Fabs that run 200 mm silicon need an open carrier for 25 wafers. Operators carry it, store it, rinse it and load it straight after hot steps; robots then pick wafers from it one at a time. The wafers stand upright on a bench, and lie level when the carrier is set on end on a robot stage. A full batch must also pass straight into an identical carrier turned over on top. Scratches, particles and static ruin wafers, so only their outer 3 mm may be touched, and rinse water must drain away.

Wafer positions follow SEMI E1, measured from the stage plane. Stage blocks 6 mm apart and 4 mm high, centred on the wafers' centre line, must stop the carrier shifting across them or turning. A transfer table locates it by a V-shaped cross ridge, 18 mm wide and 3.5 mm high, 101.6 mm from that plane. Gripper jaws need edges at least 8 mm proud and at most 4 mm thick, along the top sides and at the upper corners opposite the stage.

| Target | Value |
|---|---|
| Yearly volume | 20,000 |
| Wafer | 200 x 0.725 mm, 53 g |
| First slot; pitch | 25.4 ±0.25 mm; 6.35 mm |
| First to last slot | 152.4 ±0.25 mm |
| Facing slot bottoms | 201 to 203.5 mm apart |
| Slot width at its narrowest | 1.5 to 2.0 mm |
| Wafer on stage | level within 0.5 mm across it |
| Alignment with inverted twin | within 0.5 mm |
| Seated wafers | 3 mm or more inside both open faces |
| Storage box, inside | 260 x 255 x 250 mm |
| Empty mass | 1.2 kg at most |
| One-hand lift, full | safety factor 3; 22 mm finger room |
| Service | 120 °C; deionised water at 60 °C, mild detergent |
| Surface resistivity | 1e3 to 1e10 ohms a square |
| Unit cost | 200 euros at most |

**Design reasoning**

### Small loads, tight positions

A wafer weighs 0.52 N and 25 of them 13 N. With an empty carrier of about 1.11 kg, the full weight is (1.11 + 1.33) x 9.81 = 24 N, and I size the lift for that. That is a light load. The hard part is holding 25 slots to a quarter of a millimetre from one face, in a part that is heated, washed and handled all its life.

There are three attitudes: upright on a bench, on end on a stage, and upside down on a twin. Each needs its own reference, and all must belong to the same piece as the slots.

### One piece, moulded

Screwing two slotted sides to two ends would give simple parts. But the seams hold water and particles, and each joint adds its error to the 25.4 mm. Milling from solid avoids seams, but a block of 234 x 228 x 226 mm is 12 litres, or 16 kg of resin, to leave 1 kg. The cost aim rules that out.

So the carrier is a single injection moulding. At 20,000 a year and three minutes a shot, one cavity runs 1,000 hours, so one cavity is enough.

### A resin for heat, water and static

Polypropylene is too soft at 120 °C. Polycarbonate has little margin there and suffers in hot water. Fluoropolymers creep and insulate. Carbon-filled polyetherimide is a real rival: it shrinks about 0.6%, half as much as PEEK. I choose PEEK ESD because it resists hot water and detergent cracking better. Its glass transition, near 143 °C, is lower than the rival's 217 °C but still above the service limit.

The price is shrinkage of about 1.2%. Over 152.4 mm that is 1.8 mm, so the ±0.25 mm allows it to be wrong by only about a seventh. The moulding is annealed in a fixture for that reason.

### Slots that open upward and still lie level

Each side wall is a comb of ribs 9 mm deep, upright above the wafers' axis and curving in below. One core forms all the slots and leaves through the open top. It is split: its two slotted sides draw 10 mm inward, clear of the ribs, before they rise. The splits end on the posts and feet, so no parting line crosses a surface on which a wafer slides or rests.

A core in one piece could only rise, and would need draft that way. Half a degree on both flanks of each rib would be the plain answer, but on the stage a wafer could then lie up to 200 x tan 0.5° = 1.7 mm out of level. Leaning only the facing flank, by 1°, would keep the wafer level, but the first slot's centre would drift to 26.3 mm at the mouth and miss its ±0.25 mm from about 29 mm above the axis upward. Drawn inward, the core finds its draft in the ribs' own taper, about 5° a flank, and both flanks stand level. The slot bottom is 1.8 mm wide from the curve to the mouth. The lead-in is the gap between the rib tips, 3.35 mm and wider at their round noses. The body lies tilted 0.5° in the mould, which gives the closed end's upright faces their draft.

The flanks slope toward the rib tips, so a wafer touches them only at its rim. At the seated rim the slot is 1.9 mm wide, which leaves 1.2 mm for a blade to lift the wafer before it touches the rib above.

### Two flat seats

A wafer could simply rest in the curve. But the curve's radius is 100.8 mm against the wafer's 100, and the bottom is open, so the wafer would sink onto the two lower corners. I put a flat at 40° on each side, tangent to the wafer. Contact falls 100 x sin 40° = 64.3 mm from the middle, nearly over the feet. The centre then sits 115.5 mm above the soles, the lowest point 15.5 mm above them, and the top 3.5 mm under the flange face.

### Drainage without breaking the track

Grooves run down the outside behind the slots and leave a 1.8 mm floor. They save resin and even out the wall. Each breaks through in one window, roughly 64 to 92 mm above the soles. A wafer going in rubs at its widest point, which never drops below 115.5 mm, so it cannot catch on a window. The corner posts are channels open to the outside, so they drain as well.

### The stage end

Two narrow rails, continuing the feet's front edges and then spreading toward the top corners, form the datum plane. A cross web joins them, set back 4.5 mm at the axis to clear the 4 mm blocks. On it stands a bar 109 mm long and about 5.4 mm wide, ending 0.3 mm behind the datum so that the rails land first. Play between the blocks is about 0.6 mm, or a third of a degree of turn.

### Mating with its own copy

Pins on both flanges would meet the twin's pins head on. Two pins on the left flange and two holes in the right let any carrier meet any other, with both stage ends on the same side. Pins are 3.8 mm on conical collars; the holes follow the same form with 0.25 mm of play all round. The flange faces are the stop. Both carriers come from one cavity, so shrinkage errors largely cancel.

### Handle, feet and gripping edges

The handle is a bar on three webs outside the closed end, with 26 mm of finger room. It sits about 50 mm above the wafers' centre and 125 mm beyond it. Hanging freely, the carrier therefore tips its opening up by about 20°, and the wafers lean toward their seats.

With all 24 N in the middle of one 43 mm span, the bar sees 24 x 43 / 4 = 258 N·mm on a section of 18 x 3.0 mm: about 10 MPa. The closed end is worked harder. A strip only as tall as the webs, 37 x 3.2 mm and spanning 184 mm between posts, sees 1,104 N·mm, or 17 MPa. Against roughly 90 MPa at room temperature that is a factor of five; the resin is weaker at 120 °C, and in mid-span, where the flows from the two gates meet.

The top flanges are about 3.5 mm thick and stand 10.6 mm beyond the walls. A short tab hangs under each, 24.5 mm from the stage plane, so the jaws must close behind it. Upright strips at the closed end's upper corners stand out 9 mm and are at most 3.2 mm thick. Each foot has a V notch 19 mm wide for the table's ridge, with about 0.5 mm of play each way; a round relief at its peak brings it to 4.6 mm high.

### What the mould asks

The core is in three parts, a middle and two slotted sides. Two side slides form grooves, posts and the feet's outsides; an end slide forms the stage end. The mould halves form the closed end and meet in the handle's openings, which run from top to bottom. Resin enters through a gate in each sole, near mid-length and far from the wafers. The stubs are drilled away to dimples 2 mm deep, so nothing stands proud on the bench.

### From press to bag

There are no bought parts and nothing is joined. Mould, clip the gates, drill the stubs, anneal, gauge the slots from the datum, try the pins on a master, wash, dry, test resistivity, bag.

### Check against the brief

- **Slot positions:** met as drawn, with pitch 6.35 and span 152.4 mm, and the first slot at 25.4 mm from the curve to the mouth; to be tested after annealing.
- **Facing slot bottoms:** met as drawn, 201.6 mm at the axis and 203.4 at the mouth; with only 0.1 mm in hand there, to be tested after annealing. A shrinkage error of a twenty-fifth would use that up, so the bottoms must first be redrawn 0.25 mm closer together, which leaves about 0.35 mm at either limit.
- **Narrowest slot width:** met, 1.8 mm.
- **Level on stage:** level as drawn; warp to be tested.
- **Wafer contact:** met, at the rim only.
- **Twin alignment:** met as drawn, 0.25 mm.
- **Seated wafers:** met, 3.5 mm at the top and 15.5 at the bottom.
- **Box:** met, 234 x 228 x 225.5 mm over handle and pins.
- **Mass:** met by estimate, 831 cm³ x 1.34 g/cm³ = 1.11 kg against 1.2; the grade's density must be confirmed, as above 1.44 it would miss.
- **Lift:** finger room met, 26 mm. Factor 5 by calculation, at room temperature and with the carrier hanging from its handle; hot, held level by the wrist, or where two flows meet in the closed end, not yet shown and to be tested. Factor 3 asks for about 52 MPa in the closed end as it hangs. The grade's strength at 120 °C and across a weld must be set against that, and the wrist's 24 x 125 = 3,000 N·mm worked out; if either falls short, the end wall must be thickened.
- **Stage blocks, ridge and gripper edges:** met, with the sizes above.
- **120 °C, wash, drainage and resistivity:** the resin and open shape suit them; to be tested.
- **Volume:** met with one cavity.
- **Cost:** not costed. One moulding, one cavity, thin walls and no inserts serve it; the split core makes the mould dearer. Resin, mould and press time must be priced before the 200 euros can be judged.

Weak spots remain. The longest flow is an estimated 265 mm, or 83 wall thicknesses, and the flows from the two gates meet in the middle of each end; both need proving in a filling study before the mould is cut. Nothing retains the wafers, so tipping the opening downward spills them; whether the fab wants a retaining bar for carrying is still to be asked. Concentrated sulphuric or nitric acid needs a different carrier.

design.py (build123d, millimetres) builds the pieces and their assembly, and ends with product, the parts list, where each made piece names the folder of its shop programs. Its other words: order: each copy with the way it comes from, and how far; carries: the load of its use; yearly: how many are made in a year; spec: the ratings, loads, sizes and flows of such a product.

FILE: design.py
"""Open carrier for 25 wafers of 200 mm: one moulding. The H face is y = 0, the feet stand on z = 0."""

from math import cos, radians, tan

from build123d import *


MATERIAL = "PEEK ESD"
WIDTH, LENGTH, HEIGHT = 234, 203.2, 219
WALL, EDGE_R, ROOT_R, DRAFT = 3.2, 1, 1.5, 0.5
SLOPE = tan(radians(DRAFT))
# The line of draw leans by DRAFT toward the closed end, whose upright faces so have draft.
# The core's slotted sides draw inward before they rise, so both flanks of a tooth stand level

# Side walls: wafer slots 200 to SEMI E1
WAFER, SLOTS, PITCH, FIRST_SLOT = 200, 25, 6.35, 25.4
AXIS_Z = 115.5  # the seated wafers' axis
R_TIP, R_OUT, SWEEP_R = 91.8, 105.5, 103
R_POCKET, POCKET_FLAT, FLOOR = 100.8, 1.8, 1.8
RIB_TIP, RIB_ROOT, RIB_BACK, HEAD_R = 3, PITCH - POCKET_FLAT, 3, 10
KNEE = 12  # degrees under the axis, from where upward a tooth is sunk into the wall
SEAT_ANGLE, SEAT_R, LIP_R = 40, 30, 2  # flat seat, tangent to the wafer, blended above and rounded off below
WASH_Z0, WASH_Z1 = 64, 92  # window in each pocket's curve, where the wafer stands clear of the bottom
RUN_OUT_R = 118  # the outer grooves curve wider than the wall and run out in a plain band
END_RIB_Y = FIRST_SLOT - PITCH / 2

# Posts, flanges and grip tabs
POST_X, CHANNEL_Y, CHANNEL_R = 92.1, 20.3, 3
FLANGE, PAD_X, PAD_Y = 3.5, 105.5, 21.5
TAB_X, TAB_Y, TAB_Z, TAB = 115, 24.5, 198.5, 2.8
ROBOT_Z = 123.5

# Transfer pins and holes, which take an inverted twin
PIN_X, PIN_Y = 101.5, 9.6
PIN_D, PIN_H, COLLAR_D, COLLAR_H = 3.8, 6.5, 5.8, 1.8
PIN_PLAY = 0.25  # all round a pin in its hole

# Feet, with their faces as they stand at the axis' height
FOOT_IN, FOOT_OUT = 58.6, 62.2
LEG_IN = 58.4  # the rim of the arch in each end
NOTCH_W, NOTCH_H, NOTCH_R = 19, 3.8, 1.6
GATE_Y, DIMPLE_H, DRILL_D = 87, 2, 8  # a drill's point takes the gate's stub out of each sole

# H end, the datum from which SEMI E1 places the pockets
WEB_Y, WING_Y = 4.5, 13  # outer face at the axis' height: on the web and at the post
WEB_Z0, WEB_Z1, ARCH_R, WEB_R = 90, 139.5, 7, 3.5
RAIL_Z, WING_Z, RIM = 142, 199, 2
BAR_L, BAR_W, BAR_Y, BAR_R = 109, 5.5, 0.3, 2

# Closed end
END_Y, PANEL_Y, END_X = 197.5, 201.8, 54  # outer face at the axis' height: in the middle and at the post
END_Z1, PANEL_Z = 199.5, 209.5
END_Z0 = 23.5

HANDLE_Y, HANDLE_X, GRIP_X, GRIP_R = 228, 60.5, 43, 5
HANDLE_Z0, HANDLE_Z1, GRIP_Z0, HANDLE_FALL = 140, 177, 157, 4


def wall_x(x, z):
    """Where a face of the side wall, x from the wafers' axis, stands at height z."""
    return x / cos(radians(DRAFT)) + (z - AXIS_Z) * SLOPE


RISE = HEIGHT - AXIS_Z
NECK = RISE + R_POCKET * SLOPE - HEAD_R - 0.2  # a tooth's head ends just under the flange's face
TOP = HEIGHT - FLANGE / 2  # what stands under a flange ends inside it
LEAN = Location((0, 0, AXIS_Z), (0, DRAFT, 0))  # side wall and foot lean out by the draft
FOOT_FACE = Plane((wall_x(FOOT_IN, 0), 0, 0), z_dir=(1, 0, -SLOPE))
CREST_Z = HANDLE_Z1 - 1.5 * EDGE_R  # the closed end's draft turns here
RAIL_X, WING_X = wall_x(FOOT_IN, RAIL_Z), wall_x(POST_X, WING_Z)
WEB_X = RAIL_X - (RAIL_Z - WEB_Z1) * (WING_X - RAIL_X) / (WING_Z - RAIL_Z)  # where the wing's slope meets the web's top
DIMPLE_X, DRILL_POINT = wall_x(FOOT_IN, 0) + EDGE_R, DRILL_D / 2 / tan(radians(118 / 2))
FLANGE_UNDER = Plane((PAD_X, 0, HEIGHT - FLANGE), z_dir=(-2 * SLOPE, 0, 1))
HANDLE_TOP = Plane((0, END_Y - WALL, HANDLE_Z1), z_dir=(0, tan(radians(HANDLE_FALL)), 1))


def end_view(y):
    """Sketch plane across the carrier at y; a negative extrusion runs toward the closed end."""
    return Plane.XZ.offset(-y)


def trough(x, radius=None):
    """Right half of the end view inside a face of the side wall: upright at x, curving in below."""
    radius = radius or x
    with BuildSketch() as sketch:
        with Locations(Location((0, AXIS_Z), -DRAFT) * Pos(x - radius, 0)):
            Circle(radius)
            Rectangle(2 * radius, HEIGHT, align=(Align.CENTER, Align.MIN))
        Rectangle(WIDTH, HEIGHT, align=Align.MIN, mode=Mode.INTERSECT)
    return sketch.sketch


def inboard(x):
    """Right half of the end view inside an upright face at x."""
    with BuildSketch() as sketch:
        Polygon((0, 0), (wall_x(x, 0), 0), (wall_x(x, HEIGHT), HEIGHT), (0, HEIGHT), align=None)
    return sketch.sketch


def outer_profile():
    """Right half of the end view inside the outer faces of side wall and foot."""
    with BuildSketch() as sketch:
        add(trough(R_OUT, SWEEP_R) + inboard(FOOT_OUT))
        Rectangle(WIDTH, TOP, align=Align.MIN, mode=Mode.INTERSECT)
        fillet(sketch.vertices().group_by(Axis.Y)[1], 2 * EDGE_R)
    return sketch.sketch


def pocket_profile():
    """Right half of the end view inside a pocket: unbroken track, curve, seat, and the foot's inner face."""
    with BuildSketch() as sketch:
        add(trough(R_POCKET))
        with Locations(Location((0, AXIS_Z), SEAT_ANGLE) * Pos(0, -WAFER / 2)):
            Rectangle(WAFER, WALL, align=(Align.CENTER, Align.MAX), mode=Mode.SUBTRACT)
        add(inboard(FOOT_IN))
        fillet(sketch.vertices().group_by(Axis.Y)[2], SEAT_R)
        fillet(sketch.vertices().group_by(Axis.Y)[1], LIP_R)
    return sketch.sketch


def pocket_row():
    """The room between the posts; it ends in the middle of the two end teeth."""
    with BuildPart() as row:
        with BuildSketch(end_view(END_RIB_Y)):
            add(pocket_profile())
        extrude(amount=-SLOTS * PITCH)
    return row.part


def beyond_end(way, y):
    """Right half of the plan beyond the H end (way -1) or the closed end (way 1), whose middle stands at y."""
    x, rise = (END_X, PANEL_Y - END_Y) if way > 0 else (FOOT_OUT - WALL / 2, WING_Y - WEB_Y)
    side, far = y + rise * (WIDTH - x) / (POST_X + WALL - x), y + way * LENGTH
    with BuildSketch() as sketch:
        Polygon((0, y), (x, y), (WIDTH, side), (WIDTH, far), (0, far), align=None)
    return sketch.sketch


def between_ends(inset):
    """Right half of the room between the end walls' outer faces, less inset; both lean out."""
    with BuildPart() as room:
        Box(WIDTH / 2, LENGTH + 2 * WALL, HEIGHT, align=Align.MIN)
        for way, y, lean in ((-1, WEB_Y, -SLOPE), (1, END_Y, 2 * SLOPE)):
            with BuildSketch(Plane.XY.offset(AXIS_Z)):
                add(beyond_end(way, y - way * inset))
            extrude(amount=HEIGHT, dir=(0, lean, 1), both=True, mode=Mode.SUBTRACT)
        # Above the handle the closed end's outer face stands upright
        with BuildSketch(Plane.XY.offset(CREST_Z)):
            add(beyond_end(1, END_Y + (CREST_Z - AXIS_Z) * 2 * SLOPE))
        extrude(amount=HEIGHT, mode=Mode.SUBTRACT)
    return room.part


def end_wall(y, top, corner_x, post_z):
    """Right half of an end wall: a plate whose rounded top edge rises from corner_x to the post."""
    with BuildPart() as wall:
        with BuildSketch(end_view(y)) as outline:
            add(outer_profile() & inboard(POST_X + WALL))
            Polygon((0, top), (corner_x, top), (wall_x(POST_X, post_z), post_z), (WIDTH, post_z), (WIDTH, HEIGHT), (0, HEIGHT),
                    align=None, mode=Mode.SUBTRACT)
            fillet(outline.vertices().sort_by_distance((corner_x, top))[0], WEB_R)
        extrude(amount=PAD_Y, both=True)
        add(between_ends(0), mode=Mode.INTERSECT)
        add(between_ends(WALL), mode=Mode.SUBTRACT)
        rim = wall.edges().filter_by_position(Axis.Z, top - 0.1, post_z - 0.1)
        fillet(rim.filter_by(lambda e: abs((e % 0.5).X) > 0.3), EDGE_R)
    return wall.part


def arch(top, lean):
    """Right half of an opening between the feet, whose side leans out, or in where lean is negative."""
    x = wall_x(LEG_IN, 0)
    with BuildSketch() as sketch:
        Polygon((-WALL, -WALL), (x - WALL * lean, -WALL), (x + top * lean, top), (-WALL, top), align=None)
        fillet(sketch.vertices().sort_by_distance((x, top))[0], ARCH_R)
    return sketch.sketch


def h_end():
    """Web, wing and datum face: the foot's front edge runs up as a rail, along the wing's top and up the post."""
    flare = (-2 * SLOPE, 1, -2 * SLOPE)
    with BuildPart() as wing:
        add(end_wall(0, WEB_Z1, WEB_X, WING_Z))
        fillet(wing.edges().sort_by_distance((POST_X, 0, WEB_Z0 / 2))[0], EDGE_R)
    with BuildPart() as end:
        with BuildSketch(end_view(0)):
            outer = (FOOT_OUT, 0), (FOOT_OUT, RAIL_Z), (POST_X + WALL, WING_Z - RIM), (POST_X + WALL, TOP), (POST_X, TOP)
            Polygon((0, 0), *[(wall_x(x, z), z) for x, z in outer], (WING_X, WING_Z), (WEB_X, WEB_Z1), align=None)
        extrude(amount=-PAD_Y)
        add(between_ends(WALL / 2), mode=Mode.SUBTRACT)
        extrude(end_view(0) * arch(HEIGHT, SLOPE), PAD_Y, dir=flare, mode=Mode.SUBTRACT)
        add(wing.part)
        extrude(end_view(0) * arch(WEB_Z0, SLOPE), PAD_Y, dir=flare, mode=Mode.SUBTRACT)
        datum, sole = end.faces().sort_by(Axis.Y)[0], end.faces().sort_by(Axis.Z)[0]
        fillet(datum.edges().sort_by(Axis.Z)[:-1] + sole.edges().sort_by(Axis.Y)[1:3], EDGE_R)
        fillet(end.edges().sort_by_distance((FOOT_IN / 2, 0, WEB_Z0))[0], EDGE_R)
    return end.part


def closed_end():
    """A flat centre with an angled panel, on a low arch."""
    with BuildPart() as end:
        add(end_wall(LENGTH, END_Z1, END_X + WALL / 2, PANEL_Z))
        extrude(end_view(LENGTH) * arch(END_Z0, -SLOPE), PAD_Y, mode=Mode.SUBTRACT)
        outside = end.faces().filter_by(lambda f: f.normal_at().Y > 0.9).edges().filter_by_position(Axis.Z, 0.1, WEB_Z0)
        fillet(outside + end.faces().sort_by(Axis.Z)[0].edges().sort_by(Axis.Y)[1:], EDGE_R)
    return end.part


def side_wall():
    """The right side wall with its foot and both corner posts."""
    with BuildPart() as wall:
        with BuildSketch(end_view(0)):
            add(outer_profile())
            add(pocket_profile() & inboard(POST_X), mode=Mode.SUBTRACT)
        extrude(amount=-LENGTH)
        fillet(wall.edges().group_by(Axis.Z)[0].filter_by(Axis.Y), EDGE_R)
        add(pocket_row(), mode=Mode.SUBTRACT)
        add(between_ends(WALL / 2), mode=Mode.INTERSECT)
    return wall.part


def channels():
    """The hollow of both right posts, open to the outside."""
    x, back = POST_X + WALL, CHANNEL_Y + 2 * SLOPE * (WIDTH - POST_X)
    with BuildPart() as cut:
        with BuildSketch(Plane(LEAN)) as plan:
            Polygon((x, -WALL), (WIDTH, -WALL), (WIDTH, back), (x, CHANNEL_Y), align=None)
            fillet(plan.vertices().sort_by_distance((x, CHANNEL_Y))[0], CHANNEL_R)
        extrude(amount=HEIGHT, both=True)
        mirror(about=Plane.XZ.offset(-LENGTH / 2))
    return cut.part


def wedge(x0, width0, x1, width1):
    """Corners of a trapezoid that lies along x."""
    return (x0, -width0 / 2), (x1, -width1 / 2), (x1, width1 / 2), (x0, width0 / 2)


def groove():
    """An outer groove behind a pocket, with the wash window that opens into the pocket's curve."""
    flare = (RIB_ROOT - RIB_BACK) / (R_OUT - R_POCKET)
    with BuildSketch() as section:
        Polygon(*wedge(R_POCKET - 1, POCKET_FLAT - flare, R_OUT + 1, PITCH - RIB_BACK + flare), align=None)
    with BuildPart() as run:
        revolve(section.face(), Axis.Y, 45)
        extrude(section.face(), RISE + WALL)
    with BuildPart() as cut:
        add(run.part.moved(LEAN))
        with BuildSketch(end_view(0)):
            add(trough(R_POCKET + FLOOR, RUN_OUT_R))
            Polygon((0, WASH_Z0 + WALL), (WIDTH / 2, WASH_Z0), (WIDTH / 2, WASH_Z1), (0, WASH_Z1 - WALL), align=None, mode=Mode.SUBTRACT)
        extrude(amount=PITCH, both=True, mode=Mode.SUBTRACT)
    return cut.part


def tooth_section(sunk=FLOOR / 3):
    """A round-nosed wedge, sunk into the wall. The flank toward +y is the shelf."""
    root = RIB_ROOT + sunk * (RIB_ROOT - RIB_TIP) / (R_POCKET - R_TIP)
    with BuildSketch() as section:
        Polygon(*wedge(R_TIP, RIB_TIP, R_POCKET + sunk, root), align=None)
        fillet(section.vertices().group_by(Axis.X)[0], 0.4 * RIB_TIP)
    return section.face()


def tooth():
    """A tooth with a rounded head, which follows the wall down to a rounded end at the foot."""
    knee = [Rot(0, KNEE * (1 - f), 0) * tooth_section() for f in (0, 0.5, 1)]
    neck, head = Location((0, 0, NECK)), tooth_section()
    with BuildPart() as part:
        revolve(LEAN * Rot(0, KNEE, 0) * tooth_section(sunk=0), Axis((0, 0, AXIS_Z), (0, 1, 0)), 60)
        split(bisect_by=FOOT_FACE.offset(0.3))
        end = part.faces().sort_by(Axis.X)[0]
        fillet(end.edges().sort_by(Axis.Z)[1:], EDGE_R)
        loft([LEAN * section for section in knee])
        loft([LEAN * knee[-1], LEAN * neck * head], ruled=True)
        revolve(LEAN * neck * head, Axis((R_TIP + HEAD_R, 0, 0), (0, 1, 0)).located(LEAN * neck), 90)
    return part.part


def grip_tab():
    """A short plate under the flange, on a pad that closes the top of the first groove."""
    with BuildPart() as tab:
        with BuildSketch(Plane.XY.offset(TAB_Z)) as plan:
            with Locations((0, TAB_Y)):
                Polygon(*wedge(R_OUT, TAB, TAB_X, TAB - 0.4), align=None)
            fillet(plan.vertices().group_by(Axis.X)[-1], EDGE_R)
        extrude(amount=TOP - TAB_Z)
        with BuildSketch(end_view(END_RIB_Y)):
            low, x = TAB_Z - WALL, R_POCKET + FLOOR / 2
            Polygon(*[(wall_x(x, z), z) for x, z in ((x, low), (R_OUT, low + 0.2), (R_OUT, TOP), (x, TOP))], align=None)
        extrude(amount=-PITCH)
    return tab.part


def flange():
    """The right top flange, with a pad over each post."""
    front = [(wall_x(POST_X, HEIGHT), 0), (PAD_X, 0), (WIDTH / 2, PAD_Y)]
    with BuildPart() as plate:
        with BuildSketch(Plane.XY.offset(HEIGHT)):
            Polygon(*front, *[(x, LENGTH - y) for x, y in front[::-1]], align=None)
        extrude(amount=FLANGE + 1, dir=(-SLOPE, 0, -1))
        split(bisect_by=FLANGE_UNDER)
        add(pocket_row(), mode=Mode.SUBTRACT)
        levels = plate.faces().sort_by(Axis.Z)
        fillet(levels[-1].edges() + levels[0].edges().filter_by(lambda e: e.center().X > PAD_X), EDGE_R)
    return plate.part


def handle():
    """A grip bar on three webs, open from top to bottom."""
    y, depth = END_Y - 2 * WALL, HANDLE_Z1 - HANDLE_Z0
    x = HANDLE_X + (HANDLE_X - GRIP_X) * (END_Y - y) / (HANDLE_Y - END_Y)
    with BuildSketch() as outline:
        Polygon((-x, y), (x, y), (GRIP_X, HANDLE_Y), (-GRIP_X, HANDLE_Y), align=None)
        fillet(outline.vertices().group_by(Axis.Y)[-1], GRIP_R)
    with BuildPart() as grip:
        with BuildSketch(Plane.XY.offset(HANDLE_Z1)):
            add(outline.sketch)
        extrude(amount=-depth, taper=2 * DRAFT)
        with BuildSketch(Plane.XY.offset(HANDLE_Z0)):
            offset(outline.sketch, -WALL)
            Rectangle(WALL - 0.6, 2 * HANDLE_Y, mode=Mode.SUBTRACT)
        extrude(amount=depth + 1, taper=DRAFT, mode=Mode.SUBTRACT)
        with BuildSketch(Plane.YZ):
            Polygon((END_Y - WALL / 4, HANDLE_Z0), (HANDLE_Y + 1, GRIP_Z0),
                    (HANDLE_Y + 1, HEIGHT), (END_Y - WALL / 4, HEIGHT), align=None)
        extrude(amount=WIDTH, both=True, mode=Mode.INTERSECT)
        split(bisect_by=HANDLE_TOP, keep=Keep.BOTTOM)
        rims = grip.faces().filter_by(lambda f: abs(f.normal_at().Z) > 0.5)
        fillet(rims.edges().filter_by(lambda e: e.center().Y > END_Y), EDGE_R)
    # The webs' roots blend into a plate that lies just inside the end wall
    with BuildPart() as rooted:
        with Locations((0, END_Y, HANDLE_Z0 + depth / 2)):
            Box(2 * POST_X, PAD_Y, depth + 4 * ROOT_R)
        add(between_ends(0.1) - between_ends(WALL - 0.1), mode=Mode.INTERSECT)
        mirror(about=Plane.YZ)
        add(grip.part)
        fillet(rooted.edges(Select.NEW), ROOT_R)
    return rooted.part


def index_bar():
    """The bar across the web, which locates the carrier on a tool's stage."""
    root = WEB_Y + WALL / 2
    with BuildPart() as bar:
        with BuildSketch(end_view(root)):
            with Locations((0, AXIS_Z)):
                RectangleRounded(BAR_L, BAR_W, BAR_R + 0.4)
        extrude(amount=root - BAR_Y, taper=4 * DRAFT)
        fillet(bar.edges().group_by(Axis.Y)[0], BAR_R)
    return bar.part


def pin(play=0):
    """A round-nosed transfer pin on a conical collar; with play, and upside down, the hole that guides both."""
    r = PIN_D / 2 + play
    with BuildPart() as part:
        with BuildSketch(Plane.XZ) as half:
            Polygon((0, 0), (COLLAR_D / 2 + play, 0), (r, COLLAR_H), (r - 0.1, PIN_H), (0, PIN_H), align=None)
            fillet(half.vertices().sort_by_distance((PIN_D, PIN_H))[0], 0.4 * PIN_D)
        revolve(axis=Axis.Z)
    return part.part


def make_body(drilled=True):
    """The carrier: its right half, mirrored, then what is single or differs from side to side."""
    with BuildPart() as body:
        # Side wall: grooves outside, teeth inside, hollow posts
        add(side_wall())
        with Locations(*[(0, FIRST_SLOT + k * PITCH) for k in range(SLOTS)]):
            add(groove(), mode=Mode.SUBTRACT)
        with Locations(*[(0, END_RIB_Y + k * PITCH) for k in range(SLOTS + 1)]):
            add(tooth())
        add(channels(), mode=Mode.SUBTRACT)
        # Ends
        add(h_end())
        add(closed_end())
        # Centre notch and gate dimple
        with BuildSketch(Plane.YZ):
            with Locations((LENGTH / 2, 0)):
                Polygon((-NOTCH_W / 2, 0), (NOTCH_W / 2, 0), (0, NOTCH_H), align=None)
            with Locations((LENGTH / 2, NOTCH_H - NOTCH_R / 2)):
                Circle(NOTCH_R)
        extrude(amount=WIDTH, mode=Mode.SUBTRACT)
        if drilled:
            with Locations((DIMPLE_X, GATE_Y, DIMPLE_H - DRILL_POINT / 2)):
                Cone(DRILL_D / 2, 0, DRILL_POINT, mode=Mode.SUBTRACT)
        # Robot flange
        with BuildSketch(Plane.XY.offset(TOP)) as strip:
            with Locations((0, LENGTH)):
                Polygon((wall_x(POST_X, TOP), -WALL), (PAD_X, 0.3 - WALL), (PAD_X, 0), (wall_x(POST_X, TOP), 0), align=None)
            fillet(strip.vertices().group_by(Axis.X)[-1], EDGE_R)
        extrude(amount=TOP - ROBOT_Z, dir=(-SLOPE, 0, -1))
        # Top flange and grip tab
        add(flange())
        add(grip_tab())
        mirror(about=Plane.YZ)
        # Handle on the closed end, bar on the H end
        add(handle())
        add(index_bar())
        # Pins on the left flange, holes in the right
        with Locations(*[(-PIN_X, y, HEIGHT) for y in (PIN_Y, LENGTH - PIN_Y)]):
            add(pin())
        with Locations(*[(PIN_X, y, HEIGHT) for y in (PIN_Y, LENGTH - PIN_Y)]):
            add(pin(PIN_PLAY), rotation=(180, 0, 0), mode=Mode.SUBTRACT)
    return body.part


if __name__ == "__main__":
    assembly = Compound(children=[
        Location() * make_body(),  # Body-1
    ])

product = {
    "name": "Wafer carrier, 200 mm, 25 slots",
    "yearly": 20000,
    "pieces": {"Body": {"folder": "body", "material": MATERIAL, "finish": "black plastic"}},
    "order": [{"put": ["Body-1"]}],
    "carries": [{"on": ["Body-1"], "newtons": 13}],  # 25 wafers
    "spec": {
        "size": [WIDTH, HANDLE_Y, HEIGHT + PIN_H],
        "mates": [["Body-1", "wafer slots 200"],
                  ["Body-1", "H-bar end", [0, 0, AXIS_Z], [0, -1, 0]],
                  ["Body-1", "transfer pins and holes", [0, LENGTH / 2, HEIGHT], [0, 0, 1]],
                  ["Body-1", "feet with centre notches", [0, LENGTH / 2, 0], [0, 0, -1]]],
        "wafer": WAFER,
        "wetted": ["Body-1"],
        "meets": ["DI water"],
        "range_c": [15, 120],
        "loads": [{"on": "Body-1", "newtons": 24, "way": [0, 1, 0], "at": [0, HANDLE_Y, (GRIP_Z0 + HANDLE_Z1) / 2]}],  # lifted full by the handle
    },
}
